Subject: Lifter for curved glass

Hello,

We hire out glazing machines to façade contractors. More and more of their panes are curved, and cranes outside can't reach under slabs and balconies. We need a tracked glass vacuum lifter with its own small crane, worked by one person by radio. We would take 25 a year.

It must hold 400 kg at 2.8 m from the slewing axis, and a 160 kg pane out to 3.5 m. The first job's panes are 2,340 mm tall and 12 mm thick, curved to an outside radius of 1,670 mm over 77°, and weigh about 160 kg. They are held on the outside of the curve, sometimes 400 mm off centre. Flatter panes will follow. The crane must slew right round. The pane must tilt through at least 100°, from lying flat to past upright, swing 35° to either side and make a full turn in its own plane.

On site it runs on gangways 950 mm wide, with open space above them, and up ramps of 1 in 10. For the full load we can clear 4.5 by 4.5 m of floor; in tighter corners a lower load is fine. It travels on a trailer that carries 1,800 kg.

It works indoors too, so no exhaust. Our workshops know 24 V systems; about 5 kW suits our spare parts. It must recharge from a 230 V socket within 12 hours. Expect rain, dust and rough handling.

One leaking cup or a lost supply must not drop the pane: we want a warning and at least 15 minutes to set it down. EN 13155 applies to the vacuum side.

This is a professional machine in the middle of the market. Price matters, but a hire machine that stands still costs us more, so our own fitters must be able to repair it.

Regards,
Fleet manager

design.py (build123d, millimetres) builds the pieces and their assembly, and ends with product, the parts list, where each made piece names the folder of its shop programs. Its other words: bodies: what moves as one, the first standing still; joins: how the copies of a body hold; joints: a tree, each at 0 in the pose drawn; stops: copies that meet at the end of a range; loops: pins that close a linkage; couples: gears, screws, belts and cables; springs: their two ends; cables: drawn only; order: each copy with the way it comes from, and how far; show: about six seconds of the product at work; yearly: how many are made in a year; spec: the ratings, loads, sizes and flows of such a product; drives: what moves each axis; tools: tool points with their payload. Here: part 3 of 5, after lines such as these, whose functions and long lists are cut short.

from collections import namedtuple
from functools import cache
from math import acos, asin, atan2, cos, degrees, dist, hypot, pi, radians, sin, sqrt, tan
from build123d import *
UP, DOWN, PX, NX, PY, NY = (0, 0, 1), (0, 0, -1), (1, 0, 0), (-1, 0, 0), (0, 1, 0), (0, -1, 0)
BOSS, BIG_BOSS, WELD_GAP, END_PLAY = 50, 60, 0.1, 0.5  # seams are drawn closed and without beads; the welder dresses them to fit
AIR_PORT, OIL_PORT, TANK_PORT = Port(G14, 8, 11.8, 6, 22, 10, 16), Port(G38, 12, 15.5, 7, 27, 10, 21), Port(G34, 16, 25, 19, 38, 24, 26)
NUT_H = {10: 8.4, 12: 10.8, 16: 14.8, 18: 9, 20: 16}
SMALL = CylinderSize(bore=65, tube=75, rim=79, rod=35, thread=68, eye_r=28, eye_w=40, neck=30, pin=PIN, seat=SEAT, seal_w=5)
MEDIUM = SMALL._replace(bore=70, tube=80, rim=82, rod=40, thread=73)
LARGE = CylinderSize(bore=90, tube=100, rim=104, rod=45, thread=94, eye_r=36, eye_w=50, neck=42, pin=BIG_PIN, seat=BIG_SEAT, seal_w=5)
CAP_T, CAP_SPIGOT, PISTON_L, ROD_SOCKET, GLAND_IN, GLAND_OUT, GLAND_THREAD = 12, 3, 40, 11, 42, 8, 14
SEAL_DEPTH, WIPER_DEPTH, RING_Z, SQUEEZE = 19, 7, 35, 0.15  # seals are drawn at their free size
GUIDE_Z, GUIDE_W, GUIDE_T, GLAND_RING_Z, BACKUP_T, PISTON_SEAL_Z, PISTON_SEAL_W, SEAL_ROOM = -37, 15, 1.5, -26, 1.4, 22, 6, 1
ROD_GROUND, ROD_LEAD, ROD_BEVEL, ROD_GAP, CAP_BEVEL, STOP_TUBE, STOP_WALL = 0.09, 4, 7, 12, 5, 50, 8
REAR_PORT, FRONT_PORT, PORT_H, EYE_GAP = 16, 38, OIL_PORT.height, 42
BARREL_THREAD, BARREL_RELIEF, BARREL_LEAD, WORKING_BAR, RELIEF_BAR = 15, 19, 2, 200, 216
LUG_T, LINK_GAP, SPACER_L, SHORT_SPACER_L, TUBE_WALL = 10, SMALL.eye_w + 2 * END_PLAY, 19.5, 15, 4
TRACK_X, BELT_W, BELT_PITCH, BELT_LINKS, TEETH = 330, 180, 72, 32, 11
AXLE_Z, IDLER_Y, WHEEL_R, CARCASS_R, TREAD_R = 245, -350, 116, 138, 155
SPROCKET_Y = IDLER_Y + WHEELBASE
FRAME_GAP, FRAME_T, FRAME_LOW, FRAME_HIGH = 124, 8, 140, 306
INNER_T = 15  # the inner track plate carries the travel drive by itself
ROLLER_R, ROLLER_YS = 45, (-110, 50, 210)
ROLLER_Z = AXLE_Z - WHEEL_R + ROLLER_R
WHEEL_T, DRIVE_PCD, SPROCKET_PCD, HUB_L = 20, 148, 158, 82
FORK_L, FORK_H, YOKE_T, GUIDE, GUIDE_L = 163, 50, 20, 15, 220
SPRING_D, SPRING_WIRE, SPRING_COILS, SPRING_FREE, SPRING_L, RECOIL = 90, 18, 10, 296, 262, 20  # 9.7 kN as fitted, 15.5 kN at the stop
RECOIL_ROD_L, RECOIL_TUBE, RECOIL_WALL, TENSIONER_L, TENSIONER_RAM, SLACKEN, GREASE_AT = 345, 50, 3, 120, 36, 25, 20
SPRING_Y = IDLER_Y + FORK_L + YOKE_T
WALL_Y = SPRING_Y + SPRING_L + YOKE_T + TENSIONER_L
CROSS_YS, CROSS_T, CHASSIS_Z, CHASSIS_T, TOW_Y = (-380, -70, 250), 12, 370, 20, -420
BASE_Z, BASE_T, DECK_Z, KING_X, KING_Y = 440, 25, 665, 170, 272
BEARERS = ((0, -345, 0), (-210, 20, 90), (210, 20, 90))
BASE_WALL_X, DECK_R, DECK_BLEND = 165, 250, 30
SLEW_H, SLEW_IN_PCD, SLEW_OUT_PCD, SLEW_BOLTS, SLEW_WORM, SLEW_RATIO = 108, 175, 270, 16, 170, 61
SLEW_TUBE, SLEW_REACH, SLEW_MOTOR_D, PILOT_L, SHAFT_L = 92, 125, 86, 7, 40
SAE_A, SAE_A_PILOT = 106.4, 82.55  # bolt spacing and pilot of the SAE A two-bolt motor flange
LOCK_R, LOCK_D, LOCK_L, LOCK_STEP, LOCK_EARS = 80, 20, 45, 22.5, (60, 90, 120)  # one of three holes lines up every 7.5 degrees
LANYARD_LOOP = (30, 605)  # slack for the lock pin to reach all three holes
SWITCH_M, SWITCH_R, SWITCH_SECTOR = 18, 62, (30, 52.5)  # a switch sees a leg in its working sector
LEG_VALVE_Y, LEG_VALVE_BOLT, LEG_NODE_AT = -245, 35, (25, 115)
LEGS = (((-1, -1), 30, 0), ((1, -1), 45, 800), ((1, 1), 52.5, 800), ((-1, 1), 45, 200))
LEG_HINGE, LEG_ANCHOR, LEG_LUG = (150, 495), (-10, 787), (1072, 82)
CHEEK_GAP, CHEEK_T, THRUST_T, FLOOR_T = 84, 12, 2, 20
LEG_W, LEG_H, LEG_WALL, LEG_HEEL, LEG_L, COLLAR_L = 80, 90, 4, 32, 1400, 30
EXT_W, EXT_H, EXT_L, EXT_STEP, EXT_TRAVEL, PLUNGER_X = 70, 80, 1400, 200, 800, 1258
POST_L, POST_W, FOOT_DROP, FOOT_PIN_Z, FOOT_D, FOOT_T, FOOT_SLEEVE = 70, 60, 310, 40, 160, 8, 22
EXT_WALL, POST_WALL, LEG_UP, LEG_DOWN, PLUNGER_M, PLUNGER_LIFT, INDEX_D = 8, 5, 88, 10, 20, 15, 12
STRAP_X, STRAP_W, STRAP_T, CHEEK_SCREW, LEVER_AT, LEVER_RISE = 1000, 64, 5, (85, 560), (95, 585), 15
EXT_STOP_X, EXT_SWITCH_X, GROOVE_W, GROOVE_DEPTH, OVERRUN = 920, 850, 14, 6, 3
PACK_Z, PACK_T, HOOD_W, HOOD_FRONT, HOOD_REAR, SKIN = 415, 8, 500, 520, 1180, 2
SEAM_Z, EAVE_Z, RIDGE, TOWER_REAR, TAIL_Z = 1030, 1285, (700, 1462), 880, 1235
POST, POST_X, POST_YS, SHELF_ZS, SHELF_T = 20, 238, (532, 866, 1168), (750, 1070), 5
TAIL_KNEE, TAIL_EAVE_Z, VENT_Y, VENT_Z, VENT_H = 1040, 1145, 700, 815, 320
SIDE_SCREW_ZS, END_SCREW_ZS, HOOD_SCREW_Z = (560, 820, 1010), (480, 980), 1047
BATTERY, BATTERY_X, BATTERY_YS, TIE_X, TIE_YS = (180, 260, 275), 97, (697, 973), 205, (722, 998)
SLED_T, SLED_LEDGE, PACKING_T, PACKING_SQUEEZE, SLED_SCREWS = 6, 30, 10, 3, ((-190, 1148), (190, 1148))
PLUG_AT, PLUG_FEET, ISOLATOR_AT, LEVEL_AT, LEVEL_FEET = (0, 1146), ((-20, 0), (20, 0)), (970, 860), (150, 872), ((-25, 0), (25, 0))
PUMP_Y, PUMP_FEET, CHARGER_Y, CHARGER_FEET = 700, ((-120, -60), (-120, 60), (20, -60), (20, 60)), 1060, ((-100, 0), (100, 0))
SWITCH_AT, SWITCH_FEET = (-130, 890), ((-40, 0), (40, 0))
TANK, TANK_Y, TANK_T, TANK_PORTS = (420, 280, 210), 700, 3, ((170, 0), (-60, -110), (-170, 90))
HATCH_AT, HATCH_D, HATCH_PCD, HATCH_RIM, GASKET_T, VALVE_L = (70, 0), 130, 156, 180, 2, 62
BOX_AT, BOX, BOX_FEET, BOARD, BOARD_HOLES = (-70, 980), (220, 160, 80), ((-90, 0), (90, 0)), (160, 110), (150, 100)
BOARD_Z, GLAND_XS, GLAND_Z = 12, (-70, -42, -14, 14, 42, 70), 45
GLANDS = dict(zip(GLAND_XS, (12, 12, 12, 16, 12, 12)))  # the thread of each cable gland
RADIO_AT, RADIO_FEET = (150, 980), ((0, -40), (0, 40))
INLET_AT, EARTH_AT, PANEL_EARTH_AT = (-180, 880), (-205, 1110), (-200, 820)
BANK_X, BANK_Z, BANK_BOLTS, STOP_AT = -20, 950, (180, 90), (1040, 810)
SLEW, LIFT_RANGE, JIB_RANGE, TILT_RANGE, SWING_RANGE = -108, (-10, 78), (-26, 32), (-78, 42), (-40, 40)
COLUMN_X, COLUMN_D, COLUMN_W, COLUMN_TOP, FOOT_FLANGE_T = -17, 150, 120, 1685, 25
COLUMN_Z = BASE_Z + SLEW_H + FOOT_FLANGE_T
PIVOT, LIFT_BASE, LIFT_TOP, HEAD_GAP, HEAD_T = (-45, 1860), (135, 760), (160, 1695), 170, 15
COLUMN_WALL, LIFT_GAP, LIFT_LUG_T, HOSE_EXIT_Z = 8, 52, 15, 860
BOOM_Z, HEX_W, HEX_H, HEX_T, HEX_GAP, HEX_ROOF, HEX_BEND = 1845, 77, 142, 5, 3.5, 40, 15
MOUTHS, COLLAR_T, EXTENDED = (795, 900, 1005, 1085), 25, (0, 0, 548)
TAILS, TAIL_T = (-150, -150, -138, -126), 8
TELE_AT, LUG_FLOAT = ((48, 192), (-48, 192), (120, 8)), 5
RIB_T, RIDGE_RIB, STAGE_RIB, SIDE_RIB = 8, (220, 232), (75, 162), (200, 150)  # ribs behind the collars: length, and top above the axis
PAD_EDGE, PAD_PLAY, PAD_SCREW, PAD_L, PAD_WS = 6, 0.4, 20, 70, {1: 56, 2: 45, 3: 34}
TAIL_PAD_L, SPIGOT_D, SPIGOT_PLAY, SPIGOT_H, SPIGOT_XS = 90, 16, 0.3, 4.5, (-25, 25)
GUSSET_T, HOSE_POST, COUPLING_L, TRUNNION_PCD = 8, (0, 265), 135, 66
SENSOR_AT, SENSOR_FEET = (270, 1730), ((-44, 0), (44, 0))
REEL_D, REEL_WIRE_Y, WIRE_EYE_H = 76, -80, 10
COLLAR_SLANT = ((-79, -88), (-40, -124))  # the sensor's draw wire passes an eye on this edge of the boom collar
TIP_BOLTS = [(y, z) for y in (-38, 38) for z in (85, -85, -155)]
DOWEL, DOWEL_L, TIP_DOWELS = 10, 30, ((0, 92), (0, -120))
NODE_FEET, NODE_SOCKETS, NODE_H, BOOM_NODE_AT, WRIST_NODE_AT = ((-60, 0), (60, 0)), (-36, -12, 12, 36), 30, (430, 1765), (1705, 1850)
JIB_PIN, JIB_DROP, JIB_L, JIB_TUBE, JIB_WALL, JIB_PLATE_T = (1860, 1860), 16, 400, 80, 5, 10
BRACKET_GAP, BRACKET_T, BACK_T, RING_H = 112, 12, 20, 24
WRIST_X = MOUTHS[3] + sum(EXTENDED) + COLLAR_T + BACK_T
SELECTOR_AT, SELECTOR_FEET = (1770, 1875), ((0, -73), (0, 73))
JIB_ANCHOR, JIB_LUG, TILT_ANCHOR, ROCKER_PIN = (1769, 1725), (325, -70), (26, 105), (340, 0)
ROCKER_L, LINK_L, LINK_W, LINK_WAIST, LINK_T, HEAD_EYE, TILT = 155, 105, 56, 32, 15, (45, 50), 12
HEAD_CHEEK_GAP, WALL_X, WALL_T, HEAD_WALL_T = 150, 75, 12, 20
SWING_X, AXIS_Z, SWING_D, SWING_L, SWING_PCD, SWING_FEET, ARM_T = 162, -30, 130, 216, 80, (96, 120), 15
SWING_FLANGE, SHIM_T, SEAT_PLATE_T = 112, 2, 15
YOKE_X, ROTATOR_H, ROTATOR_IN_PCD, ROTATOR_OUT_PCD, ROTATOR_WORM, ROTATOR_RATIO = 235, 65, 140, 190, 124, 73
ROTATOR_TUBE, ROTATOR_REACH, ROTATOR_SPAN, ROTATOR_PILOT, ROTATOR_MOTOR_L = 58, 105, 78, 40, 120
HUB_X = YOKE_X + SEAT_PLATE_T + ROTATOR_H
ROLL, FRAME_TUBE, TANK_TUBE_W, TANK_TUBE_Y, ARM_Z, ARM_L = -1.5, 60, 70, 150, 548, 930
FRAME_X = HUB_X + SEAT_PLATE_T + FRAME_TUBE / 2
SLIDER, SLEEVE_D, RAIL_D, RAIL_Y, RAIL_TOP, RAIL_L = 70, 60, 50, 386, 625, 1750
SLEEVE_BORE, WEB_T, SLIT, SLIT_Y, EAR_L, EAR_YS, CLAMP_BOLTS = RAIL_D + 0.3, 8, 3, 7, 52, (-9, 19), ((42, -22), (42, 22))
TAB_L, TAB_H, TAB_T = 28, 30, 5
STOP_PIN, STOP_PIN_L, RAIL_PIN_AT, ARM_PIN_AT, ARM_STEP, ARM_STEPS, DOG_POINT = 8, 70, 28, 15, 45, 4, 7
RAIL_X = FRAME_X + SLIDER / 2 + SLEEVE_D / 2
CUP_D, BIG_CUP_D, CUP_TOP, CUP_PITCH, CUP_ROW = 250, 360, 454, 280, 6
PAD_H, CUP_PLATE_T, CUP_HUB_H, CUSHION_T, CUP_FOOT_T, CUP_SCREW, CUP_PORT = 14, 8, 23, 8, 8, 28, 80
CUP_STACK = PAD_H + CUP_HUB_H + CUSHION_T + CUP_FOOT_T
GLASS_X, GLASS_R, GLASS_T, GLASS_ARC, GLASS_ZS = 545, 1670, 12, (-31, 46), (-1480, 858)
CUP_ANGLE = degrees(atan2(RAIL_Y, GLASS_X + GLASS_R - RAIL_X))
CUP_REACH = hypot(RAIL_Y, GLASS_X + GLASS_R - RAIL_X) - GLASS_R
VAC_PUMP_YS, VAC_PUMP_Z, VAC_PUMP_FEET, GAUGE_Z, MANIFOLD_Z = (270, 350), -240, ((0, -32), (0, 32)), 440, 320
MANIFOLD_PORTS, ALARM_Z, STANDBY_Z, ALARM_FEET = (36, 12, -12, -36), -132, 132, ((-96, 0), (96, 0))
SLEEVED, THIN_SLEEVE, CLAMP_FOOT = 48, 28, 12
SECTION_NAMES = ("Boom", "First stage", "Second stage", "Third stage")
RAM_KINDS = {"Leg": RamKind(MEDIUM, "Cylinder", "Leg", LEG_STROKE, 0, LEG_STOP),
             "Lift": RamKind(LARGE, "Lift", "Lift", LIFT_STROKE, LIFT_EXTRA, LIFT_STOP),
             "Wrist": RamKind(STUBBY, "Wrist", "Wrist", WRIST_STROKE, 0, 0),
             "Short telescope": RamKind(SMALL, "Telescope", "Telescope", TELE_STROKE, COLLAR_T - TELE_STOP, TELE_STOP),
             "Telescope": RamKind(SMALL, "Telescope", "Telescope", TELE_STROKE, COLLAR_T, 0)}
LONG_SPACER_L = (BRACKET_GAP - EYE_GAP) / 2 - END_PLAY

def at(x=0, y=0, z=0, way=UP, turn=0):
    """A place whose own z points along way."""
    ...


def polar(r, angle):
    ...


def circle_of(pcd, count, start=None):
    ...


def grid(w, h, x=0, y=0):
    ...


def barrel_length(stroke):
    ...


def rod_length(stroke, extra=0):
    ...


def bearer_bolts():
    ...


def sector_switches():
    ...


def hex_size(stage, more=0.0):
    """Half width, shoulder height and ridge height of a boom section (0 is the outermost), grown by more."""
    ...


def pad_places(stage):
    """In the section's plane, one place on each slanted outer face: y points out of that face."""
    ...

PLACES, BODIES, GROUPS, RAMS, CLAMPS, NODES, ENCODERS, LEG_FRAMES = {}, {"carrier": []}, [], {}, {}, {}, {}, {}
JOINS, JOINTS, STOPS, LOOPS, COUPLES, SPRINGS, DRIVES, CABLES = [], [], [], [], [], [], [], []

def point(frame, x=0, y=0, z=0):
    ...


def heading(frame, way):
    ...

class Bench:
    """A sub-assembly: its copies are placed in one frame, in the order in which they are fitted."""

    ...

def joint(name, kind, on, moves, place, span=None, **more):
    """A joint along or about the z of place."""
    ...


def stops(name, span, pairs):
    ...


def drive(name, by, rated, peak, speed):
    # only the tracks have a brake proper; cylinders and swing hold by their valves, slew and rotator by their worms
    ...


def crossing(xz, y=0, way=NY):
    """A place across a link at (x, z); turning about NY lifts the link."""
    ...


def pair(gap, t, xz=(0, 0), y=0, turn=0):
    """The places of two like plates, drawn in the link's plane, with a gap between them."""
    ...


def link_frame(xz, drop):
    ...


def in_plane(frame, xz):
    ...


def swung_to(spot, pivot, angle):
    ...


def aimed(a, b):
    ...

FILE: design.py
class Ram:
    """A hydraulic cylinder along x of its frame, from the base eye at 0 to the rod eye at length, ports toward z."""

    def __init__(self, kind, frame, length, barrel_body, rod_body):
        size, family, barrel_name, stroke, extra, stop = RAM_KINDS[kind]
        nose = COLLAR_T if family == "Telescope" else 0
        shared = "Cylinder" if size.bore == MEDIUM.bore else family  # leg and wrist cylinders have one bore
        neck, half, bush = size.neck, size.eye_w / 2, "Big bush" if size is LARGE else "Eye bush"
        start = neck + CAP_T
        end, rod_start = start + barrel_length(stroke), length - neck - rod_length(stroke, extra)
        piston_x = rod_start + ROD_SOCKET - PISTON_L
        out = piston_x - start - CAP_SPIGOT
        self.size, self.frame, self.length, self.span = size, frame, length, (stop - out, stroke - out)
        ports = [at(x, 0, size.tube / 2) for x in (start + REAR_PORT, end - FRONT_PORT)]

        self.case = case = Bench("barrel", frame, barrel_body)
        cap = floor = case.put(f"{shared} cap", at(neck, way=PX))
        if stop:
            floor = case.put(f"{barrel_name} stop", at(start + CAP_SPIGOT, way=PX), weld=cap)
        barrel = case.put(f"{barrel_name} barrel", at(start, way=PX), weld=cap)
        for port in ports:
            case.put("Port boss", port, weld=barrel)
        if not nose:
            eye = case.put(f"{shared} eye", at(0, half, 0, NY), NX, weld=cap)
            case.put(bush, at(0, half, 0, NY), press=eye)
        valve, elbow = ports[0] * at(z=PORT_H), ports[1] * at(z=PORT_H, turn=180)
        case.put({"Lift": "Load valve", "Cylinder": "Leg lock valve", "Telescope": "Stage valve", "Wrist": "Holding valve"}[family], valve)
        case.put("Oil elbow", elbow)
        self.valve, self.elbow = frame * valve, frame * elbow

        head = Bench("gland", frame * at(end, way=PX), barrel_body)
        gland = head.put(f"{family} gland", at())
        head.put(f"{family} guide band", at(z=GUIDE_Z), "opened")
        head.put(f"{family} rod seal", at(z=nose + GLAND_OUT - SEAL_DEPTH - SEAL_ROOM / 2), "opened")
        head.put(f"{family} wiper", at(z=nose + GLAND_OUT - WIPER_DEPTH), "opened")
        head.put(f"{shared} back-up ring", at(z=GLAND_RING_Z + 2), "opened")
        head.put(f"{shared} gland ring", at(z=GLAND_RING_Z), "opened")

        self.ram = ram = Bench("rod", frame, rod_body)
        rod = ram.put(f"{kind} rod", at(rod_start, way=PX))
        eye = ram.put(f"{shared} eye", at(length, half, 0, NY, 180), PX, weld=rod)
        ram.put(bush, at(length, half, 0, NY), press=eye)
        ram.add(head, NX, stroke + 100)
        sealed = Bench("piston", frame * at(piston_x, way=PX), rod_body)
        piston = sealed.put(f"{family} piston", at())
        sealed.put(f"{family} piston ring", at(z=RING_Z), "opened")
        ram.add(sealed, NX, 60)
        ram.put("Piston screw", at(piston_x + 17, way=NX))
        ram.put(f"{shared} piston seal", at(piston_x + PISTON_SEAL_Z + SEAL_ROOM / 2, way=PX), "opened")
        self.by, self.ends = (barrel, piston), ([piston, floor], [piston, gland])
        RAMS[barrel_body] = self
        if not nose:
            case.add(ram, PX, stroke + 150)

    def drives(self, name, speed, pulls=False):
        area = pi / 4 * (self.size.bore ** 2 - pulls * self.size.rod ** 2)
        drive(name, self.by, round(area * WORKING_BAR / 10, -2), round(area * RELIEF_BAR / 10, -2), speed)

    def pinned(self, name, on, pushes, lengths, speed, pulls=False, **more):
        """The cylinder swings on one body and pushes another, between two lengths from eye to eye."""
        barrel, rod = self.case.body, self.ram.body
        joint(barrel, "hinge", on, barrel, self.frame * at(way=NY))
        joint(name, "slide", barrel, rod, self.frame * at(self.length / 2, way=PX), sorted(v - self.length for v in lengths), **more)
        self.drives(name, speed, pulls)
        LOOPS.append({"between": [rod, pushes], "at": point(self.frame, self.length), "axis": heading(self.frame, NY)})


def weld_undercarriage(bench):
    top = bench.put("Chassis top", at(z=CHASSIS_Z))
    cross = [bench.put(piece, at(0, y + CROSS_T, 0, NY), DOWN, weld=top) for piece, y in zip(("Nose plate", "Cross plate", "Cross plate"), CROSS_YS)]
    for side, out in ((-1, NX), (1, PX)):
        frame = Bench("track frame", at(side * TRACK_X), "carrier")
        plates = []
        for piece, s, t in (("Track inner plate", -side, INNER_T), ("Track outer plate", side, FRAME_T)):
            wall = Bench("track side", frame.frame, "carrier")
            plates.append(wall.put(piece, at(s * (FRAME_GAP + t) / 2 - t / 2, way=PX)))
            for z in (-1, 1):
                wall.put("Guide bar", at(s * (FRAME_GAP - GUIDE) / 2, IDLER_Y - 30, AXLE_Z + z * ((FORK_H + GUIDE) / 2 + END_PLAY), PY), (-s, 0, 0),
                     weld=plates[-1])
            frame.add(wall, out)
            if len(plates) == 1:
                seat = frame.put("Spring wall", at(0, WALL_Y + YOKE_T, AXLE_Z, NY), out, weld=plates[0])
                roof = frame.put("Track top", at(z=FRAME_HIGH - FRAME_T), out, weld=[plates[0], seat])
        JOINS.extend([[plates[1], roof, "weld"], [plates[1], seat, "weld"], *[[plates[0], c, "weld"] for c in cross]])
        bench.add(frame, out)
    beams = [bench.put("Tail beam", at(x, way=PX), PY, weld=cross[-1]) for x in (-130 - CROSS_T, 130)]
    floor = bench.put("Pack floor", at(z=PACK_Z - PACK_T), weld=beams)
    posts = [bench.put("Rack post", at(x, y, PACK_Z), weld=floor) for x in (-POST_X, POST_X) for y in POST_YS]
    shelf = bench.put("Pump shelf", at(z=SHELF_ZS[0] - SHELF_T), travel=400, weld=posts)
    bench.put("Earth stud", at(*EARTH_AT, SHELF_ZS[0]), weld=shelf)
    shelf = bench.put("Tank shelf", at(z=SHELF_ZS[1] - SHELF_T), weld=posts)

    tank = Bench("tank", at(0, TANK_Y, SHELF_ZS[1]), "carrier")
    tub = tank.put("Tank tub", at(way=PX))
    ends = [tank.put("Tank end", at(side * TANK[0] / 2, way=out), weld=tub) for side, out in ((-1, NX), (1, PX))]
    tank.put("Tank lid", at(z=TANK[2]), weld=[tub, *ends])
    for x, y in TANK_PORTS:
        tank.put("Tank boss", at(x, y, way=DOWN), weld=tub)
    bench.add(tank)
    JOINS.extend([end, shelf, "weld"] for end in ends)


def fit_track(bench, side, name):
    x, out, inward, pack = side * TRACK_X, (side, 0, 0), (-side, 0, 0), f"{name} spring pack"
    wall = at(x, WALL_Y, AXLE_Z, NY, 90 - 90 * side)
    tensioner = bench.unit(NY, 700, ("Tensioner barrel", wall), ("Tensioner ram", wall, pack))
    bench.put("Tip bolt", at(x, WALL_Y + YOKE_T, AXLE_Z, PY), travel=60)
    flange = at(x - side * FRAME_GAP / 2, SPROCKET_Y, AXLE_Z, out)
    motor = bench.unit(out, 260, ("Travel motor", flange), ("Travel hub", flange, f"{name} sprocket"))
    bench.screws("Flange screw", at(x - side * (FRAME_GAP / 2 + INNER_T), SPROCKET_Y, AXLE_Z, inward), circle_of(DRIVE_PCD, 6), travel=35)
    sprocket = bench.put("Sprocket", at(x - WHEEL_T / 2, SPROCKET_Y, AXLE_Z, PX), out, body=f"{name} sprocket")
    bench.screws("Flange screw", at(x + side * WHEEL_T / 2, SPROCKET_Y, AXLE_Z, out), circle_of(SPROCKET_PCD, 6), body=f"{name} sprocket")
    joint(f"{name} track", "hinge", "carrier", f"{name} sprocket", at(x, SPROCKET_Y, AXLE_Z, PX))
    drive(f"{name} track", motor, 600, 800, 250)

    axle = at(x, IDLER_Y, AXLE_Z)
    wheel = Bench("idler", axle, f"{name} idler")
    hub = wheel.put("Idler hub", at(-HUB_L / 2, way=PX))
    idler = wheel.put("Idler", at(-WHEEL_T / 2, way=PX), weld=hub)
    wheel.wheel_bearing(at(way=PX), HUB_L, hub)
    # Rod and nut hold the spring's preload between yoke and seat; grease behind the ram moves the whole pack and tensions the belt
    fork, behind = Bench("fork", axle, f"{name} fork"), FORK_L + YOKE_T + SPRING_L
    seat = fork.put("Spring seat", at(0, behind, 0, PY), body=pack)
    stop = fork.put("Recoil stop", at(0, behind, 0, NY), body=pack, weld=seat)
    fork.put("Recoil rod", at(0, FORK_L - 23, 0, NY), travel=RECOIL_ROD_L, body=pack)
    spring = fork.put("Recoil spring", at(0, behind, 0, NY), travel=RECOIL_ROD_L, body=pack)
    arms = Bench("fork arms", axle, fork.body)
    yoke = arms.put("Fork yoke", at(0, FORK_L, 0, PY))
    for arm in (-HUB_L / 2 - END_PLAY - WHEEL_T, HUB_L / 2 + END_PLAY):
        arms.put("Fork arm", at(arm, way=PX), NY, weld=yoke)
    fork.add(arms, NY, 60)
    nut = fork.put("Lock nut", at(0, FORK_L, 0, NY), travel=30, body=pack)
    fork.add(wheel, NY, 200)
    fork.put("Idler axle", at(END_PLAY - FRAME_GAP / 2, way=PX))
    bench.add(fork, NY, 600)
    joint(f"{name} tension", "slide", "carrier", pack, at(x, WALL_Y - TENSIONER_L / 2, AXLE_Z, PY), (0, SLACKEN), holds_by=tensioner)
    joint(f"{name} recoil", "slide", pack, fork.body, axle * at(0, FORK_L, 0, PY), (0, RECOIL))
    joint(f"{name} idler", "hinge", fork.body, wheel.body, axle * at(way=PX))
    stops(f"{name} tension", [SLACKEN], [tensioner])
    stops(f"{name} recoil", (0, RECOIL), ([yoke, nut], [yoke, stop]))
    SPRINGS.append({"copy": spring, "from": [pack, [x, SPRING_Y + SPRING_L, AXLE_Z]], "to": [fork.body, [x, SPRING_Y, AXLE_Z]]})

    for k, y in enumerate(ROLLER_YS, 1):
        roller = Bench("roller", at(x, y, ROLLER_Z, PX), f"{name} roller {k}")
        shell = roller.put("Roller", at(z=END_PLAY - FRAME_GAP / 2))
        roller.wheel_bearing(at(), FRAME_GAP - 2 * END_PLAY, shell)
        roller.put("Roller axle", at(z=-FRAME_GAP / 2), body="carrier")
        bench.add(roller, DOWN, 150)
        for piece, way, t in (("Motor screw", inward, INNER_T), ("Flange bolt", out, FRAME_T)):
            bench.put(piece, at(x, y, ROLLER_Z, way) * Pos(0, 0, FRAME_GAP / 2 + t), travel=40)
        joint(roller.body, "hinge", "carrier", roller.body, roller.frame)
    belt = bench.put("Track belt", axle * at(way=PX), "wound")
    # the belt travels with the sprocket's teeth and turns the rollers too; on its legs the machine doesn't roll
    COUPLES.append({"follows": f"{name} idler", "drive": f"{name} track", "between": [idler, sprocket], "belt": belt})


def fit_node(bench, name, place):
    bench.put("Bus node", place, travel=40)
    bench.screws("Panel screw", place * Pos(0, 0, 6), NODE_FEET, travel=20)
    NODES[name] = bench.body, bench.frame * place


def fit_worm_drive(bench, name, place, way, output, sizes, screw, turned, ports=0):
    """An enclosed slewing drive with its orbital motor; returns the motor's two parts."""
    reach, worm, tube, span, ratio = sizes
    shaft, rotor = place * at(reach, -worm, tube / 2 + 1, PX, ports), f"{name.lower()} worm"
    gear = Bench("worm drive", bench.frame, bench.body)
    _, ring, screw_gear = gear.unit(UP, 0, (f"{name} case", place), (f"{name} ring", place * at(turn=turned), output), (f"{name} worm", shaft, rotor))
    motor = gear.unit(tuple(heading(shaft, UP)), 100, (f"{name} motor", shaft), (f"{name} motor shaft", shaft, rotor))
    gear.screws(screw, shaft * Pos(0, 0, 12), ((-span / 2, 0), (span / 2, 0)))
    ENCODERS[name] = bench.body, bench.frame * shaft * at(z=-2 * reach - 10, way=DOWN)
    gear.put("Encoder", shaft * at(z=-2 * reach - 10, way=DOWN))
    bench.add(gear, way, 600)
    joint(name.lower(), "hinge", bench.body, output, bench.frame * place, (-180, 180))
    joint(rotor, "hinge", bench.body, rotor, bench.frame * shaft)
    COUPLES.append({"follows": rotor, "drive": name.lower(), "ratio": ratio, "between": [screw_gear, ring], "unit": True})
    return motor


def bracket_frame(corner, angle):
    i, j = corner
    return at(i * KING_X, j * KING_Y, turn=degrees(atan2(j * sin(radians(angle)), i * cos(radians(angle)))))


def build_base():
    base = Bench("base", at(), "carrier")
    plate = base.put("Base plate", at(z=BASE_Z - BASE_T))
    walls = [base.put("Base wall", at(turn=turn) * at(BASE_WALL_X, 0, BASE_Z, PX), UP, weld=plate) for turn in (0, 90, 180)]
    base.put("Deck", at(z=DECK_Z), weld=walls)
    motor = fit_worm_drive(base, "Slew", at(z=BASE_Z), [(0, 0, 5), (0, -600, 0)], "column", (SLEW_REACH, SLEW_WORM, SLEW_TUBE, SAE_A, SLEW_RATIO), "Motor screw", SLEW)
    drive("slew", motor, 3000, 3600, 9)  # 150 Nm at the motor's 140 bar relief x 61 x 0.4
    base.screws("Slew bolt", at(z=BASE_Z - BASE_T, way=DOWN), circle_of(SLEW_IN_PCD, SLEW_BOLTS))
    base.put("Leg valves", at(0, LEG_VALVE_Y, BASE_Z), NY, 200)
    base.screws("Long screw", at(0, LEG_VALVE_Y, BASE_Z - BASE_T, DOWN), ((-LEG_VALVE_BOLT, 0), (LEG_VALVE_BOLT, 0)))
    for side in (-1, 1):
        fit_node(base, side, at(side * LEG_NODE_AT[0], LEG_VALVE_Y - 29, BASE_Z + LEG_NODE_AT[1], NY, 90))

    for k, (corner, angle, _) in enumerate(LEGS, 1):
        frame, hand, low, high = bracket_frame(corner, angle), corner[0] * corner[1], BASE_Z + THRUST_T, DECK_Z - THRUST_T - END_PLAY
        bracket = Bench("bracket", frame, f"bracket {k}")
        sleeve = bracket.put("King sleeve", at(z=low))
        floor = bracket.put("Bracket floor", at(z=low) if hand > 0 else at(z=low + FLOOR_T, way=DOWN), DOWN, weld=sleeve)
        top = bracket.put("Bracket top", at(z=high - 8 - CHEEK_T), weld=sleeve)
        for place, way in zip(pair(CHEEK_GAP, CHEEK_T), (PY, NY)):
            cheek, face = bracket.put("Bracket cheek", place, way, weld=[floor, top]), way[1] * (CHEEK_GAP / 2 + CHEEK_T)
            bracket.put("Pin bolt", crossing(CHEEK_SCREW, face, way), travel=25)
            if way[1] != hand:
                bracket.put("Swing lever", link_frame(LEVER_AT, -LEVER_RISE) * at(0, face + 5 * way[1], 0, PX), way, weld=cheek)
        bracket.bushes("Big bush", at(z=(low + high) / 2), high - low, sleeve)
        base.put("Thrust washer", frame * at(z=BASE_Z), tuple(heading(frame, PX)), 200)
        base.add(bracket, tuple(heading(frame, PX)), 300)
        base.put("Thrust washer", frame * at(z=high), tuple(heading(frame, PX)), 300)
        base.pin("King pin", frame * at(z=(BASE_Z + DECK_Z) / 2, way=DOWN))
        base.put("Sector switch", at(*sector_switches()[k - 1], DECK_Z + BASE_T), travel=35)
        lined_up = next(a for a in LOCK_EARS if (angle + a - LOCK_EARS[0]) % LOCK_STEP == 0)
        ear, drawn = frame * at(*polar(LOCK_R, hand * lined_up), low + FLOOR_T), LOCK_L - FLOOR_T
        index = base.put("Lock pin", ear, travel=60, body=f"index pin {k}")
        joint(f"swing {k}", "hinge", "carrier", bracket.body, frame * at(z=(low + high) / 2, way=(0, 0, hand)),
              (-angle, (90 if corner[1] < 0 else 60) - angle), after={f"index {k}": drawn}, holds_by=[index, plate])
        joint(f"index {k}", "slide", bracket.body, f"index pin {k}", ear, (0, drawn), comes_out=True)
        stops(f"index {k}", [0], [(index, floor)])
        CABLES.append({"d": 2, "finish": "stainless steel", "through": [  # the pin's lanyard
            [f"index pin {k}", point(ear, z=36), list(UP)],
            [bracket.body, point(frame, LANYARD_LOOP[0], hand * LOCK_R, LANYARD_LOOP[1]), heading(frame, PX)],
            [bracket.body, point(frame, CHEEK_SCREW[0] - 7.5, hand * (CHEEK_GAP / 2 + CHEEK_T + 2), CHEEK_SCREW[1]), heading(frame, PX)]]})
    return base


def fit_power_pack(bench):
    under = SHELF_ZS[0] - SHELF_T
    for piece, z in zip(("Pump shelf trim", "Tank shelf trim"), SHELF_ZS):
        bench.put(piece, at(z=z - SHELF_T), "opened")
    for piece, (x, y) in zip(("Suction tail", "Return filter", "Drain cock"), TANK_PORTS):
        bench.put(piece, at(x, TANK_Y + y, SHELF_ZS[1] - TANK_PORT.height, DOWN), [(0, 0, -90), (0, -400, 0)])
    for piece, x, y, feet, screw, way in (("Power unit", 0, PUMP_Y, PUMP_FEET, "Short screw", NY),
                                          ("Contactor", *SWITCH_AT, SWITCH_FEET, "Small screw", PY),
                                          ("Charger", 0, CHARGER_Y, CHARGER_FEET, "Small screw", PY)):
        bench.put(piece, at(x, y, SHELF_ZS[0]), way, 400)
        bench.screws(screw, at(x, y, under, DOWN), feet)

    # The batteries are clamped and linked on their sled, outside the machine, and plugged in
    sled, tray_top = Bench("battery sled", at(z=PACK_Z), "carrier"), SLED_T + SHELF_T
    floor = sled.put("Battery sled", at())
    tray = sled.put("Battery tray", at(z=SLED_T), weld=floor)
    for x in (-TIE_X, TIE_X):
        for y in TIE_YS:
            sled.put("Clamp nut", at(x, y, tray_top, turn=90), weld=tray)  # the ties screw into these
    sled.put("Battery packing", at(z=SLED_T), "opened", glue=floor)
    for y, tie_y in zip(BATTERY_YS, TIE_YS):
        for side in (-1, 1):
            sled.put("Battery", at(side * BATTERY_X, y, SLED_T), travel=350)
            sled.put("Battery tie", at(side * TIE_X, tie_y, 0.5, DOWN), UP, 20)
        sled.put("Battery clamp", at(0, tie_y, SLED_T + BATTERY[2] + POST / 2, PX), UP, 60)
        sled.screws("Tie nut", at(0, tie_y, SLED_T + BATTERY[2] + POST), ((-TIE_X, 0), (TIE_X, 0)))
    sled.put("Battery plug", at(*PLUG_AT, tray_top))
    sled.screws("Plug screw", at(*PLUG_AT, tray_top + 25), PLUG_FEET)
    bench.add(sled, PY, 700)
    bench.screws("Drive screw", at(z=PACK_Z + tray_top), SLED_SCREWS)

    lid = at(0, TANK_Y, SHELF_ZS[1] + TANK[2] + SHELF_T)
    bench.put("Filler", lid * at(-100))
    bench.put("Hatch gasket", lid * at(*HATCH_AT))
    bench.put("Tank hatch", lid * at(*HATCH_AT, GASKET_T * (1 - SQUEEZE)))
    bench.screws("Small screw", lid * at(*HATCH_AT, GASKET_T * (1 - SQUEEZE) + SHELF_T), circle_of(HATCH_PCD, 6))

    box = Bench("control box", at(*BOX_AT, SHELF_ZS[1]), "carrier")
    box.put("Control box", at())
    box.put("Control board", at(z=BOARD_Z))
    box.screws("Board screw", at(z=BOARD_Z + 1.6), grid(*BOARD_HOLES), travel=90)
    for x, m in GLANDS.items():
        box.put("Cable gland" if m == 12 else "Big cable gland", at(x, BOX[1] / 2, GLAND_Z, PY), travel=60)
    box.put("Control lid", at(z=BOX[2]))
    box.screws("Lid screw", at(z=BOX[2] + 4), grid(BOX[0] - 16, BOX[1] - 16))
    bench.add(box)
    bench.put("Receiver", at(*RADIO_AT, SHELF_ZS[1]))
    bench.put("Level sensor", at(*LEVEL_AT, SHELF_ZS[1]), travel=250)
    for spot, feet in ((BOX_AT, BOX_FEET), (RADIO_AT, RADIO_FEET), (LEVEL_AT, LEVEL_FEET)):
        bench.screws("Small screw", at(*spot, SHELF_ZS[1] - SHELF_T, DOWN), feet)

    front = Bench("front panel", at(0, HOOD_FRONT + SKIN, 0, NY), "carrier")
    front.put("Front panel", at())
    front.put("Front panel trim", at(), "opened")
    front.put("Valve bank", at(BANK_X, BANK_Z, 2 * SKIN))
    front.screws("Short screw", at(BANK_X, BANK_Z, way=DOWN), grid(*BANK_BOLTS))
    bench.add(front, [(0, -20, 0), (0, 0, 1000)])
    rear = Bench("rear panel", at(0, HOOD_REAR, 0, NY), "carrier")
    skin = rear.put("Rear panel", at())
    rear.put("Earth stud", at(*PANEL_EARTH_AT, SKIN), weld=skin)  # stud-welded inside
    rear.put("Mains inlet", at(*INLET_AT, way=DOWN))
    rear.put("Panel nut", at(*INLET_AT, SKIN))
    bench.add(rear, PY, 100)
    for y, way in ((HOOD_FRONT - SKIN, NY), (HOOD_REAR, PY)):
        for x in (-POST_X, POST_X):
            for z in END_SCREW_ZS:
                bench.put("Panel screw", at(x, y, z, way), travel=20)
    hood = Bench("hood", at(), "carrier")
    roof = hood.put("Hood roof", at(SKIN - HOOD_W / 2, way=PX))
    tail = hood.put("Hood tail", at(SKIN - HOOD_W / 2, way=PX), PY, weld=roof)
    for side, out, piece in ((-1, NX, "Left panel"), (1, PX, "Right panel")):
        sheet = at(side * (HOOD_W - SKIN) / 2 - SKIN / 2, way=PX)
        panel = Bench("side panel", at(), "carrier")
        skin = panel.put(piece, sheet)
        panel.put("Vent frame", at(side * HOOD_W / 2, VENT_Y, VENT_Z, out), weld=skin)
        if side > 0:
            panel.put("Stop button", at(HOOD_W / 2, *STOP_AT, PX))
            panel.put("Panel nut", at(HOOD_W / 2 - SKIN, *STOP_AT, NX))
        else:
            panel.put("Isolator", at(SKIN - HOOD_W / 2, *ISOLATOR_AT, NX), PX)
            panel.put("Panel nut", at(-HOOD_W / 2, *ISOLATOR_AT, NX))
        bench.add(panel, out, 100)
        for y in POST_YS:
            for z in SIDE_SCREW_ZS:
                bench.put("Panel screw", at(side * HOOD_W / 2, y, z, out), travel=20)
        hood.put("Hood side", sheet, out, weld=[roof, tail])
        hood.put("Hood handle", at(side * (HOOD_W / 2 - 25), TOWER_REAR + 30, TAIL_Z, turn=90), weld=tail)
    bench.add(hood)
    for side, out in ((-1, NX), (1, PX)):
        for y in POST_YS:
            bench.put("Panel screw", at(side * HOOD_W / 2, y, HOOD_SCREW_Z, out), travel=20)


def fit_leg(bench, k, corner, angle, out):
    swung, post_x = bracket_frame(corner, angle), LEG_L + POST_L / 2
    drop = degrees(asin((LEG_HINGE[1] - FOOT_PIN_Z) / hypot(post_x + out, FOOT_DROP)) - atan2(FOOT_DROP, post_x + out))
    lowered = link_frame(LEG_HINGE, drop)
    frame, outward, seen = swung * lowered, tuple(heading(swung, PX)), PY if corner[0] == corner[1] else NY

    leg = Bench("leg", frame, f"leg {k}")
    tube = leg.put("Leg tube", at(way=PX))
    boss = leg.put("Hinge boss", at(0, HUB_L / 2, 0, NY), weld=tube)
    collar = leg.put("Leg collar", at(LEG_L - COLLAR_L, way=PX), weld=tube)
    strap = leg.put("Top strap", at(z=LEG_H / 2), weld=[tube, collar])
    leg.put("Bottom strap", at(z=-LEG_H / 2, way=DOWN), weld=[tube, collar])
    for place in pair(EYE_GAP, LUG_T, LEG_LUG):
        leg.put("Leg lug", place, UP, weld=strap)
    leg.put("Plunger nut", at(PLUNGER_X, 0, LEG_H / 2 + STRAP_T), weld=strap)
    leg.put("Stop nut", at(EXT_STOP_X, LEG_W / 2, 0, PY), weld=tube)
    leg.put("Switch nut", at(EXT_SWITCH_X, -LEG_W / 2, 0, NY), weld=tube)
    leg.put("Extension switch", at(EXT_SWITCH_X, -LEG_W / 2 - NUT_H[SWITCH_M], 0, NY))
    LEG_FRAMES[k] = frame
    leg.bushes("Bush", at(way=NY), HUB_L, boss)

    inner = Bench("extension", frame * Pos(out, 0, 0), f"extension {k}")
    extension = inner.put("Leg extension", at(way=PX))
    inner.put("Leg cap", at(LEG_L + POST_L, way=PX), weld=extension)
    ankle = at(post_x, 0, -FOOT_DROP)
    post = inner.put("Leg post", ankle, DOWN, weld=extension)
    foot = Bench("foot", inner.frame * ankle * Rot(0, -drop, 0), f"foot {k}")
    sole = foot.put("Foot plate", at(z=-FOOT_PIN_Z))
    for place in pair(POST_W + 2, FOOT_T):
        foot.put("Foot lug", place, UP, weld=sole)
    inner.put("Foot sleeve", ankle * at(0, POST_W / 2 + 1, 0, NY), body=foot.body)
    inner.add(foot, DOWN, 100)
    inner.put("Foot bolt", ankle * at(0, -POST_W / 2 - 1 - FOOT_T, 0, NY), body=foot.body)
    inner.put("Lock nut", ankle * at(0, POST_W / 2 + 1 + FOOT_T, 0, PY), body=foot.body)
    leg.add(inner, PX, EXT_L)
    catch = leg.put("Stop bolt", at(EXT_STOP_X, LEG_W / 2 + NUT_H[12], 0, PY))
    knob = at(PLUNGER_X, 0, LEG_H / 2 + STRAP_T + NUT_H[PLUNGER_M])
    plunger = leg.unit(UP, 100, ("Plunger body", knob), ("Plunger pin", knob, f"plunger {k}"))
    bench.add(leg, outward, 200)
    bench.pin("Leg pin", swung * crossing(LEG_HINGE, way=seen), f"bracket {k}")

    lug = in_plane(lowered, LEG_LUG)
    ram = Ram("Leg", swung * aimed(LEG_ANCHOR, lug), dist(LEG_ANCHOR, lug), f"leg barrel {k}", f"leg rod {k}")
    bench.add(ram.case, UP, 500)
    for place in pair(EYE_GAP, SPACER_L, LEG_ANCHOR):
        bench.put("Spacer", swung * place, UP, body=f"bracket {k}")
    bench.pin("Leg pin", swung * crossing(LEG_ANCHOR, way=seen), f"bracket {k}")
    bench.pin("Lug pin", frame * crossing(LEG_LUG, way=seen), leg.body)

    span = drop - LEG_DOWN, drop + LEG_UP
    joint(f"leg {k}", "hinge", f"bracket {k}", leg.body, frame * at(way=NY), span)
    ram.pinned(f"leg cylinder {k}", f"bracket {k}", leg.body, [dist(LEG_ANCHOR, swung_to(lug, LEG_HINGE, a)) for a in span], 35)
    joint(f"plunger {k}", "slide", leg.body, f"plunger {k}", frame * knob, (0, PLUNGER_LIFT))
    joint(f"extension {k}", "slide", leg.body, inner.body, frame * at(PLUNGER_X, way=PX), (-out, EXT_TRAVEL + OVERRUN - out),
          after={f"leg {k}": 10, f"plunger {k}": PLUNGER_LIFT}, holds_by=[plunger[1], extension])
    stops(f"extension {k}", (-out, EXT_TRAVEL + OVERRUN - out), ([post, collar], [extension, catch]))
    stops(f"leg {k}", span, ram.ends[::-1])
    joint(f"foot {k}", "hinge", inner.body, foot.body, foot.frame * at(way=NY), slack=True)


SLEWED = at(turn=SLEW)
JIB = link_frame(JIB_PIN, JIB_DROP)
HEAD = link_frame(in_plane(JIB, (JIB_L, 0)), TILT)
CUP_FRAME = HEAD * Pos(0, 0, AXIS_Z) * Rot(ROLL, 0, 0)
CUP_ELBOW = at(0, -CUP_PORT, PAD_H + CUP_PLATE_T, turn=180)
ALONG_FACE = Rot(0, -90, 0) * Rot(-90, 0, 0)
STAGES = ("boom", "stage 1", "stage 2", "stage 3")


def fit_clamp(bench, name, place, seat, d=SLEEVED):
    bench.put("Hose clamp" if d == SLEEVED else "Small hose clamp", place, travel=40, weld=seat)
    CLAMPS[name] = bench.body, bench.frame * place * Pos(0, 0, d / 2 + CLAMP_FOOT)

def build_column():
    column = Bench("column", SLEWED, "column")
    foot = column.put("Column foot", at(z=COLUMN_Z - FOOT_FLANGE_T))
    tube = column.put("Column tube", at(COLUMN_X, 0, COLUMN_Z), weld=foot)
    column.put("Column cap", at(COLUMN_X, 0, COLUMN_TOP), weld=tube)
    for packer, cheek, lug, way in zip(pair(COLUMN_W, (HEAD_GAP - COLUMN_W) / 2), pair(HEAD_GAP, HEAD_T), pair(LIFT_GAP, LIFT_LUG_T, LIFT_BASE), (PY, NY)):
        column.put("Column cheek", cheek, way, weld=column.put("Column packer", packer, way, weld=tube))
        column.put("Lift lug", lug, PX, weld=[tube, foot])
    fit_clamp(column, "column foot", at(30, -COLUMN_W / 2, HOSE_EXIT_Z, NY), tube)
    fit_clamp(column, "column", at(25, -COLUMN_W / 2, 1265, NY, 143), tube)
    column.put("Column grommet", at(COLUMN_X, -COLUMN_W / 2, HOSE_EXIT_Z, PY), "opened")
    return column


def wire_guide(x):
    """In line with the middle of the boom collar's slanted edge; z points out of that edge."""
    (y0, z0), (y1, z1) = COLLAR_SLANT
    return Pos(x, (y0 + y1) / 2, (z0 + z1) / 2) * Rot(degrees(atan2(z0 - z1, y0 - y1)), 0, 0)


def build_section(stage):
    """One welded boom section, with its collar and the lugs on which the cylinder behind it pushes."""
    section = Bench("section", SLEWED * at(sum(EXTENDED[:stage]), 0, BOOM_Z), STAGES[stage])
    halves = [section.put(f"{SECTION_NAMES[stage]} half", at(TAILS[stage], way=PX))]
    halves.append(section.put(f"{SECTION_NAMES[stage]} half", at(TAILS[stage], way=PX, turn=180), NY, weld=halves[0]))
    back = MOUTHS[stage] - COLLAR_T * (stage < 3)
    collar = section.put(f"{SECTION_NAMES[stage]} collar" if stage < 3 else "Tip plate", at(back, way=PX), weld=halves)
    if stage < 3:
        section.put(f"{SECTION_NAMES[stage]} rib", at(back, -RIB_T / 2, 0, PY, 180), UP, weld=[collar, *halves])
    if stage:
        y, z = TELE_AT[stage - 1]
        section.put(f"{SECTION_NAMES[stage]} tail plate", at(TAILS[stage], way=PX), NX, weld=halves)
        lugs = [section.put("Boom lug", place, NX, weld=collar) for place in pair(EYE_GAP, LUG_T, (back - SMALL.neck, z), y)]
        if stage == 3:
            section.put("Tip rib", at(back, y, z + SMALL.eye_r + LUG_FLOAT, turn=180), weld=[collar, *lugs])
            section.put("Wire eye", at(*point(wire_guide(back), z=WIRE_EYE_H), NX), travel=40, weld=collar)
        if stage == 1:
            fit_clamp(section, "stage", at(back + COLLAR_T / 2, 0, -114, DOWN, 90), collar)
        for place in pad_places(stage):
            face = at(TAILS[stage] + TAIL_PAD_L / 2, way=PX) * place * ALONG_FACE
            section.put(f"{SECTION_NAMES[stage]} tail pad", face * at(way=DOWN), tuple(heading(face, UP)), 30)
        return section
    half, level, gussets, bosses = hex_size(0)[0], Pos(0, 0, -BOOM_Z), [], []
    for place, skin, way in zip(pair(2 * half, GUSSET_T), halves, (PY, NY)):
        gussets.append(section.put("Boom gusset", level * place, way, weld=skin))
        section.put("Gusset boss", level * crossing(LIFT_TOP, way[1] * LIFT_GAP / 2, way), weld=gussets[-1])
        bosses.append(section.put("Trunnion boss", level * crossing(PIVOT, way[1] * half, way), weld=skin))
    section.put("Side rib", at(back, half, 0, PY, 180), weld=[collar, halves[0]])
    section.put("Wire eye", wire_guide(back + COLLAR_T / 2), travel=40, weld=collar)
    section.put("Boom belly", level * link_frame((LIFT_TOP[0] + 88, LIFT_TOP[1] - 30), -16), DOWN, weld=gussets)
    fit_clamp(section, "boom", at(MOUTHS[0] - 55, -half, -25, NY, -90), halves[1])
    for boss, way in zip(bosses, (PY, NY)):
        section.put("Short big bush", level * crossing(PIVOT, way[1] * (half + END_PLAY), way), press=boss)
    reel = level * crossing(SENSOR_AT, -half - GUSSET_T)
    section.put("Boom sensor", reel)
    section.screws("Panel screw", reel * Pos(0, 0, 6), SENSOR_FEET)
    fit_node(section, "boom", level * crossing(BOOM_NODE_AT, -half - GUSSET_T))
    return section


def build_boom():
    boom = Bench("boom", SLEWED * at(z=BOOM_Z), "boom")
    boom.add(build_section(0))
    for stage, (kind, (y, z)) in enumerate(zip(("Short telescope", "Telescope", "Telescope"), TELE_AT)):
        outer, inner, mouth = STAGES[stage], STAGES[stage + 1], MOUTHS[stage] + sum(EXTENDED[:stage])
        start = mouth - COLLAR_T - barrel_length(RAM_KINDS[kind].stroke) - CAP_T - SMALL.neck
        eye = mouth + GLAND_OUT + ROD_GAP + SMALL.neck + EXTENDED[stage]
        ram = Ram(kind, boom.frame * at(start, y, z), eye - start, outer, inner)
        boom.add(ram.case, UP if stage < 2 else PY, 200)
        boom.add(ram.ram, PX, 900)
        boom.add(build_section(stage + 1), PX, 1200)
        boom.pin("Lug pin", at(eye, y, z, PY if stage < 2 else NY), inner, spanner=stage == 2)
        for place in pad_places(stage + 1):
            seat = at(mouth, way=PX) * place
            aside = (0, 1000 if place.position.X > 0 else -1000, 0)
            boom.put(f"{SECTION_NAMES[stage + 1]} wear pad", seat * ALONG_FACE, [(PAD_L + 1, 0, 0), tuple(heading(seat, (0, 30, 0))), aside], body=outer)
            for piece, height in (("Pad washer", 8), ("Pad screw", 9.6)):
                boom.put(piece, seat * Pos(0, PAD_SCREW, height), [(25, 0, 0), aside], body=outer)
        name = f"telescope {stage + 1}"
        joint(name, "slide", outer, inner, boom.frame * at(mouth, way=PX), ram.span)
        ram.drives(name, 90)
        stops(name, ram.span, ram.ends)
    post = MOUTHS[2] + sum(EXTENDED[:2])
    boom.put("Hose coupling", at(post, *HOSE_POST, PX), body=STAGES[2])
    boom.put("Panel nut", at(post - COLLAR_T, *HOSE_POST, NX), travel=35, body=STAGES[2])
    return boom


def build_head():
    head = Bench("head", SLEWED * HEAD, "head")
    wall = head.put("Head wall", at(WALL_X, way=PX))
    eye = head.put("Cylinder eye", crossing(HEAD_EYE, SMALL.eye_w / 2), NX, weld=wall)
    for place, way in zip(pair(HEAD_CHEEK_GAP, WALL_T), (PY, NY)):
        cheek = head.put("Head cheek", place, way, weld=wall)
    fit_clamp(head, "head", at(70, -HEAD_CHEEK_GAP / 2 - WALL_T, AXIS_Z, NY), cheek, THIN_SLEEVE)
    head.put("Eye bush", crossing(HEAD_EYE, SMALL.eye_w / 2), press=eye)
    king = at(SWING_X, 0, AXIS_Z)
    actuator = head.unit(PX, 200, ("Swing housing", king), ("Swing shaft", king, "yoke"))
    head.screws("Actuator screw", at(WALL_X, 0, AXIS_Z, NX), grid(*SWING_FEET))
    joint("side swing", "hinge", "head", "yoke", head.frame * king, SWING_RANGE)
    drive("side swing", actuator, 2800, 3000, 4)

    yoke = Bench("yoke", head.frame * at(z=AXIS_Z), "yoke")
    plate = yoke.put("Yoke plate", at(YOKE_X, way=PX))
    arms = [yoke.put("Yoke arm", at(SWING_X, 0, z), NX, weld=plate) for z in (-SWING_L / 2 - SHIM_T - ARM_T, SWING_L / 2)]
    sizes = (ROTATOR_REACH, ROTATOR_WORM, ROTATOR_TUBE, ROTATOR_SPAN, ROTATOR_RATIO)
    motor = fit_worm_drive(yoke, "Rotator", at(YOKE_X + SEAT_PLATE_T, way=PX), PX, "cup frame", sizes, "Medium screw", ROLL, 180)
    drive("rotator", motor, 1800, 2190, 6)  # 75 Nm at the motor's 110 bar relief x 73 x 0.4
    yoke.screws("Rotator bolt", at(YOKE_X, way=NX), circle_of(ROTATOR_IN_PCD, 8))
    head.add(yoke, [(0, 0, SHIM_T / 2), (200, 0, 0)])
    head.put("Yoke shim", king * at(z=-SWING_L / 2 - SHIM_T), NX, 250, "yoke")
    for way, arm, shim in zip((DOWN, UP), arms, (SHIM_T, 0)):
        face = king * at(way=way) * Pos(0, 0, SWING_L / 2 + shim + ARM_T)
        for x, y in circle_of(SWING_PCD, 2, 0):
            head.put("Dowel", face * Pos(x, y, -DOWEL_L), travel=40, body="yoke", press=arm)
        head.screws("Actuator screw", face, circle_of(SWING_PCD, 6), body="yoke")
    return head


def build_wrist():
    wrist = Bench("wrist", SLEWED, STAGES[3])
    back = wrist.put("Wrist back", at(WRIST_X - BACK_T, 0, BOOM_Z, PX))
    outside = BRACKET_GAP / 2 + BRACKET_T
    for place, way in zip(pair(BRACKET_GAP, BRACKET_T), (PY, NY)):
        cheek = wrist.put("Wrist cheek", place, PX, weld=back)
        wrist.put("Pivot ring", crossing(JIB_PIN, way[1] * outside, way), weld=cheek)
        if way == PY:
            fit_clamp(wrist, "selector", at(JIB_PIN[0] + 45, outside, JIB_PIN[1] - 183, PY, 205), cheek)
    fit_clamp(wrist, "wrist", at(WRIST_X + 12, -(BRACKET_GAP + BRACKET_T) / 2, JIB_PIN[1] - 198, DOWN), cheek)  # clear of the vacuum pumps
    for y, z in TIP_DOWELS:
        wrist.put("Dowel", at(WRIST_X - 2, y, BOOM_Z + z, NX), travel=40, press=back)

    jib = Bench("jib", SLEWED * JIB, "jib")
    tube = jib.put("Jib tube", at(way=PX))
    for place in pair(EYE_GAP, LUG_T, JIB_LUG, turn=90):
        jib.put("Jib lug", place, DOWN, weld=tube)
    plates = [jib.put("Jib plate", place, way, weld=tube) for place, way in zip(pair(JIB_TUBE, JIB_PLATE_T), (PY, NY))]
    root, nose = BRACKET_GAP - 2 * END_PLAY, HEAD_CHEEK_GAP - 2 * END_PLAY
    bosses = jib.put("Jib boss", at(0, root / 2, 0, NY), weld=plates), jib.put("Tilt boss", at(JIB_L, nose / 2, 0, NY), weld=plates)
    jib.bushes("Short big bush", at(way=NY), root, bosses[0])
    jib.bushes("Bush", at(JIB_L, way=NY), nose, bosses[1])

    lug = in_plane(JIB, JIB_LUG)
    lower = Ram("Wrist", SLEWED * aimed(JIB_ANCHOR, lug) * Rot(180, 0, 0), dist(JIB_ANCHOR, lug), "jib barrel", "jib rod")
    wrist.add(lower.case, PX, 300)
    for place in pair(EYE_GAP, LONG_SPACER_L, JIB_ANCHOR):
        wrist.put("Long spacer", place, DOWN)
    wrist.pin("Anchor pin", crossing(JIB_ANCHOR, way=PY))
    wrist.add(jib, UP, 400)
    wrist.pin("Jib pin", crossing(JIB_PIN, way=PY))
    wrist.pin("Lug pin", crossing(lug, way=PY), "jib")
    joint("jib", "hinge", STAGES[3], "jib", SLEWED * crossing(JIB_PIN), JIB_RANGE)
    lower.pinned("jib cylinder", STAGES[3], "jib", [dist(JIB_ANCHOR, swung_to(lug, JIB_PIN, a)) for a in JIB_RANGE], 15)

    anchor, foot, eye, tilt_pin = in_plane(JIB, TILT_ANCHOR), in_plane(JIB, ROCKER_PIN), in_plane(HEAD, HEAD_EYE), in_plane(HEAD, (0, 0))

    def knee_at(angle):
        end = swung_to(eye, tilt_pin, angle)
        span = dist(foot, end)
        return in_plane(aimed(foot, end), polar(ROCKER_L, degrees(acos((ROCKER_L ** 2 + span ** 2 - LINK_L ** 2) / (2 * ROCKER_L * span)))))

    def fit_links(piece, a, gap, body):
        for place, way in zip(pair(gap, LINK_T), (PY, NY)):
            link = Bench("link", SLEWED * aimed(a, knee) * place, body)
            plate = link.put(piece, at())
            for x in (0, dist(a, knee)):
                link.put("Link bush", at(x), press=plate)
            wrist.add(link, way if body == "rocker" else tuple(heading(aimed(a, knee), PX)), 150)

    knee = knee_at(0)
    fit_links("Rocker", foot, JIB_TUBE + 2 * JIB_PLATE_T + 2, "rocker")
    wrist.pin("Rocker pin", crossing(foot, way=PY), "jib")
    wrist.add(build_head(), PX, 200)
    wrist.pin("Tilt pin", crossing(tilt_pin, way=PY), "head")
    fit_links("Tilt link", eye, LINK_GAP, "tilt link")
    wrist.pin("Link pin", crossing(eye, way=PY), "head")
    upper = Ram("Wrist", SLEWED * aimed(anchor, knee), dist(anchor, knee), "tilt barrel", "tilt rod")
    wrist.add(upper.case, UP, 200)
    for spot, gap, spacer, length, piece, body in ((anchor, LINK_GAP, "Spacer", SPACER_L, "Tilt anchor pin", "jib"),
                                                   (knee, LINK_GAP + 2 * LINK_T + END_PLAY, "Short spacer", SHORT_SPACER_L, "Rocker pin", "rocker")):
        for place in pair(gap, length, spot):
            wrist.put(spacer, place, UP, body=body)
        wrist.pin(piece, crossing(spot, way=PY), body)
    joint("tilt", "hinge", "jib", "head", SLEWED * crossing(tilt_pin), TILT_RANGE, after={"lift": 30})
    joint("rocker", "hinge", "jib", "rocker", SLEWED * crossing(foot))
    joint("tilt link", "hinge", "rocker", "tilt link", SLEWED * crossing(knee))
    LOOPS.append({"between": ["tilt link", "head"], "at": point(SLEWED * crossing(eye)), "axis": heading(SLEWED, NY)})
    upper.pinned("tilt cylinder", "jib", "rocker", [dist(anchor, knee_at(a)) for a in TILT_RANGE], 6, pulls=True, after={"lift": 30})

    face = crossing(SELECTOR_AT, outside, PY)
    wrist.put("Selector", face)
    wrist.screws("Selector screw", face * Pos(0, 0, 34), SELECTOR_FEET)
    fit_node(wrist, "wrist", crossing(WRIST_NODE_AT, -outside) * Rot(0, 0, 90))
    return wrist


def fit_cup(bench, glass, size):
    """A cup under its bracket's foot; glass is the place on the pane, z away from it."""
    cup = Bench("cup", bench.frame * glass, bench.body)
    plate = cup.put(f"{size} plate", at(z=PAD_H))
    cup.put(f"{size} pad", at(), "opened", snap=plate)
    cup.put("Cup elbow", CUP_ELBOW)
    bench.put("Cup cushion", glass * at(z=PAD_H + CUP_HUB_H), tuple(heading(glass, DOWN)))
    bench.add(cup, tuple(heading(glass, DOWN)), 100)
    bench.screws("Cup screw", glass * at(z=CUP_STACK), ((-CUP_SCREW, 0), (CUP_SCREW, 0)), [(-30, 0, 0), (0, 0, 200 if glass.position.Z > 0 else -200)])


def build_cup_frame():
    frame = Bench("cup frame", SLEWED * CUP_FRAME, "cup frame")
    hub = frame.put("Frame hub", at(HUB_X, way=PX))
    tanks = [frame.put("Vacuum tank", at(FRAME_X, y), PX, weld=hub) for y in (-TANK_TUBE_Y, TANK_TUBE_Y)]
    back = FRAME_X - FRAME_TUBE / 2
    for tank, y in zip(tanks, (-TANK_TUBE_Y, TANK_TUBE_Y)):
        for z in (GAUGE_Z, MANIFOLD_Z):
            frame.put("Vacuum boss", at(back, y, z, NX), weld=tank)
    frame.put("Pump bracket", at(back - 5, 0, VAC_PUMP_Z, PX), NX, weld=tanks[1])
    arms = [frame.put("Frame arm", at(FRAME_X, -ARM_L / 2, z, PY), PX, weld=tanks) for z in (ARM_Z, -ARM_Z)]
    for z, arm in zip((ARM_Z, -ARM_Z), arms):
        web = frame.put("Big cup web", at(FRAME_X + FRAME_TUBE / 2, WEB_T / 2, z, NY), PX, weld=arm)
        frame.put("Cup foot", at(GLASS_X - CUP_STACK, 0, z, PX), weld=web)
    for z in (ARM_Z, -ARM_Z):
        fit_cup(frame, at(GLASS_X, 0, z, NX), "Big cup")
    for y, tank_y in zip(VAC_PUMP_YS, (-TANK_TUBE_Y, TANK_TUBE_Y)):
        frame.put("Vacuum pump", at(back - 5, y, VAC_PUMP_Z, NX))
        frame.screws("Small screw", at(back, y, VAC_PUMP_Z, PX), VAC_PUMP_FEET)
        frame.put("Vacuum gauge", at(back - AIR_PORT.height, tank_y, GAUGE_Z, NX))
        frame.put("Manifold", at(back - AIR_PORT.height, tank_y, MANIFOLD_Z, NX))
    for piece, z in (("Vacuum alarm", ALARM_Z), ("Stand-by battery", STANDBY_Z)):
        frame.put(piece, at(back, 0, z, PX))
        frame.screws("Panel screw", at(back + 3, 0, z, PX), ALARM_FEET)

    # sliders, rails and cups are set by hand to suit the pane; clamped, they are listed as one body
    for side, out in ((-1, NY), (1, PY)):
        sleeves, seat = [], at(way=(0, 0, side))  # the bolts' heads face outward
        ear = seat * at(0, EAR_YS[1], 0, PY)
        for z, arm in zip((ARM_Z, -ARM_Z), arms):
            slider = Bench("slider", frame.frame * at(FRAME_X, side * RAIL_Y, z), frame.body)
            shell = slider.put("Slider", at(way=PY))
            slider.put("Clamp nut", at(-SLIDER / 2, way=NX), weld=shell)
            sleeve = slider.put("Rail sleeve", at(RAIL_X - FRAME_X) * seat, PX, weld=shell)
            slider.screws("Clamp bolt", at(RAIL_X - FRAME_X) * ear, CLAMP_BOLTS)
            frame.add(slider, out, 200)
            frame.put("Clamp lever", at(back - 20, side * RAIL_Y, z, NX, 90 if z > 0 else -90))
            frame.put("Stop pin", at(FRAME_X, side * (ARM_L / 2 - ARM_PIN_AT), z - STOP_PIN_L / 2), travel=80, press=arm)
            sleeves.append(sleeve)
        for k in range(CUP_ROW):
            bracket = Bench("cup bracket", frame.frame * cup_seat(side, k), frame.body)
            sleeve = bracket.put("Rail sleeve", seat)
            web = bracket.put("Cup web", at(EAR_L, WEB_T / 2, 0, NY), PX, weld=sleeve)
            bracket.put("Hose tab", at(-SLEEVE_D / 2, TAB_T / 2, 0, NY, 180), NX, weld=sleeve)
            bracket.put("Cup foot", at(CUP_REACH - CUP_STACK, way=PX), weld=web)
            fit_cup(bracket, at(CUP_REACH, way=NX), "Cup")
            bracket.screws("Clamp bolt", ear, CLAMP_BOLTS)
            frame.add(bracket, out, 400)
            sleeves.append(sleeve)
        rail = frame.put("Rail", at(RAIL_X, side * RAIL_Y, RAIL_TOP - RAIL_L), travel=RAIL_L + 150)
        for z, way in ((RAIL_TOP, UP), (RAIL_TOP - RAIL_L, DOWN)):
            frame.put("Rail plug", at(RAIL_X, side * RAIL_Y, z, way), travel=30, press=rail)
            frame.put("Stop pin", at(RAIL_X, side * (RAIL_Y - STOP_PIN_L / 2), z - way[2] * RAIL_PIN_AT, out), travel=80, press=rail)
        JOINS.extend([sleeve, rail, "clamp"] for sleeve in sleeves)
    return frame


def cup_seat(side, k):
    """On the rail, x toward the pane's centre of curvature."""
    return at(RAIL_X, side * RAIL_Y, CUP_TOP - k * CUP_PITCH, turn=-side * CUP_ANGLE)


def fit_crane(machine):
    crane = Bench("crane", SLEWED, "column")
    crane.steps = machine.steps
    crane.add(build_column(), UP, 1000)
    for x, y in circle_of(SLEW_OUT_PCD, SLEW_BOLTS):
        crane.put("Slew bolt", at(x, y, COLUMN_Z), [(0, 0, 200), (0, -50, 0), (0, 0, 300)] if y < -120 else None, 500 if x < 0 else 60)
    for turn, side in ((90, -1), (270, 1)):
        machine.put("Slew cover", at(z=DECK_Z + BASE_T, turn=turn), [(side * 20, 0, 0), (0, 0, 5), (side * 400, 0, 0)])
    machine.screws("Panel screw", at(z=DECK_Z + BASE_T + 4), circle_of(370, 4), travel=15)
    lift = Ram("Lift", SLEWED * aimed(LIFT_BASE, LIFT_TOP) * Rot(180, 0, 0), dist(LIFT_BASE, LIFT_TOP), "lift barrel", "lift rod")
    crane.add(lift.case, UP, 1400)
    crane.pin("Lift foot pin", crossing(LIFT_BASE, way=PY))
    crane.add(build_boom(), UP, 500)
    for way in (PY, NY):
        face = crossing(PIVOT, way[1] * (HEAD_GAP / 2 + HEAD_T), way)
        crane.put("Trunnion", face)
        crane.screws("Short screw", face * Pos(0, 0, 8), circle_of(TRUNNION_PCD, 4))
    crane.pin("Lift head pin", crossing(LIFT_TOP, way=PY), "boom")
    joint("lift", "hinge", "column", "boom", SLEWED * crossing(PIVOT), LIFT_RANGE)
    lift.pinned("lift cylinder", "column", "boom", [dist(LIFT_BASE, swung_to(LIFT_TOP, PIVOT, a)) for a in LIFT_RANGE], 22)
    stops("lift", LIFT_RANGE, lift.ends)
    crane.add(build_wrist(), PX, 100)
    crane.screws("Tip bolt", at(WRIST_X - BACK_T - COLLAR_T, 0, BOOM_Z, NX), TIP_BOLTS, body=STAGES[3])
    crane.add(build_cup_frame(), tuple(heading(HEAD, PX)), 300)
    crane.screws("Rotator bolt", CUP_FRAME * at(HUB_X + SEAT_PLATE_T, way=PX), circle_of(ROTATOR_OUT_PCD, 8), body="cup frame")
    # the pane hangs on the cups by vacuum alone and is listed with their body
    crane.put("Pane", CUP_FRAME * at(GLASS_X + GLASS_R), tuple(heading(HEAD, PX)), 300, "cup frame")


MACHINE = Bench("machine", at(), "carrier")
weld_undercarriage(MACHINE)
fit_track(MACHINE, -1, "left")
fit_track(MACHINE, 1, "right")
MACHINE.put("Tow eye", at(0, TOW_Y, CHASSIS_Z + CHASSIS_T))
fit_power_pack(MACHINE)
for bearer_x, bearer_y, bearer_turn in BEARERS:
    MACHINE.put("Bearer", at(bearer_x, bearer_y, CHASSIS_Z + CHASSIS_T, turn=bearer_turn))
MACHINE.add(build_base(), [(0, 0, 60), (0, -1000, 0)])
MACHINE.screws("Base bolt", at(z=BASE_Z), bearer_bolts(), travel=80)
for leg_number, leg_setting in enumerate(LEGS, 1):
    fit_leg(MACHINE, leg_number, *leg_setting)
fit_crane(MACHINE)


# ---------------------------------------------------------------- hoses and cables

HOSE, BLUE, PIPE, WIRE = "black rubber", "#3f7fd0 plastic", "zinc steel", "dark grey plastic"


def port(body, frame, spot, way):
    """A hose's end: way points out of the fitting."""
    return [body, point(frame, *spot), heading(frame, way)]


def via(body, frame, *spots):
    return [[body, point(frame, *spot)] for spot in spots]


def hose(d, finish, start, middle, end):
    spots = [Vector(p[1]) for p in (start, *middle, end)]
    ways = [((b - a).normalized() / (b - a).length + (c - b).normalized() / (c - b).length).normalized() for a, b, c in zip(spots, spots[1:], spots[2:])]
    CABLES.append({"d": d, "finish": finish, "through": [start, *[[*p, [round(v, 4) for v in way]][:3] for p, way in zip(middle, ways)],
                                                         [*end[:2], [-v for v in end[2]]]]})


def fixed(d, finish, start, out, *rest):
    """A line on the carrier: its start and way out, points between, its end and way out."""
    hose(d, finish, port("carrier", at(), start, out), via("carrier", at(), *rest[:-2]), port("carrier", at(), *rest[-2:]))
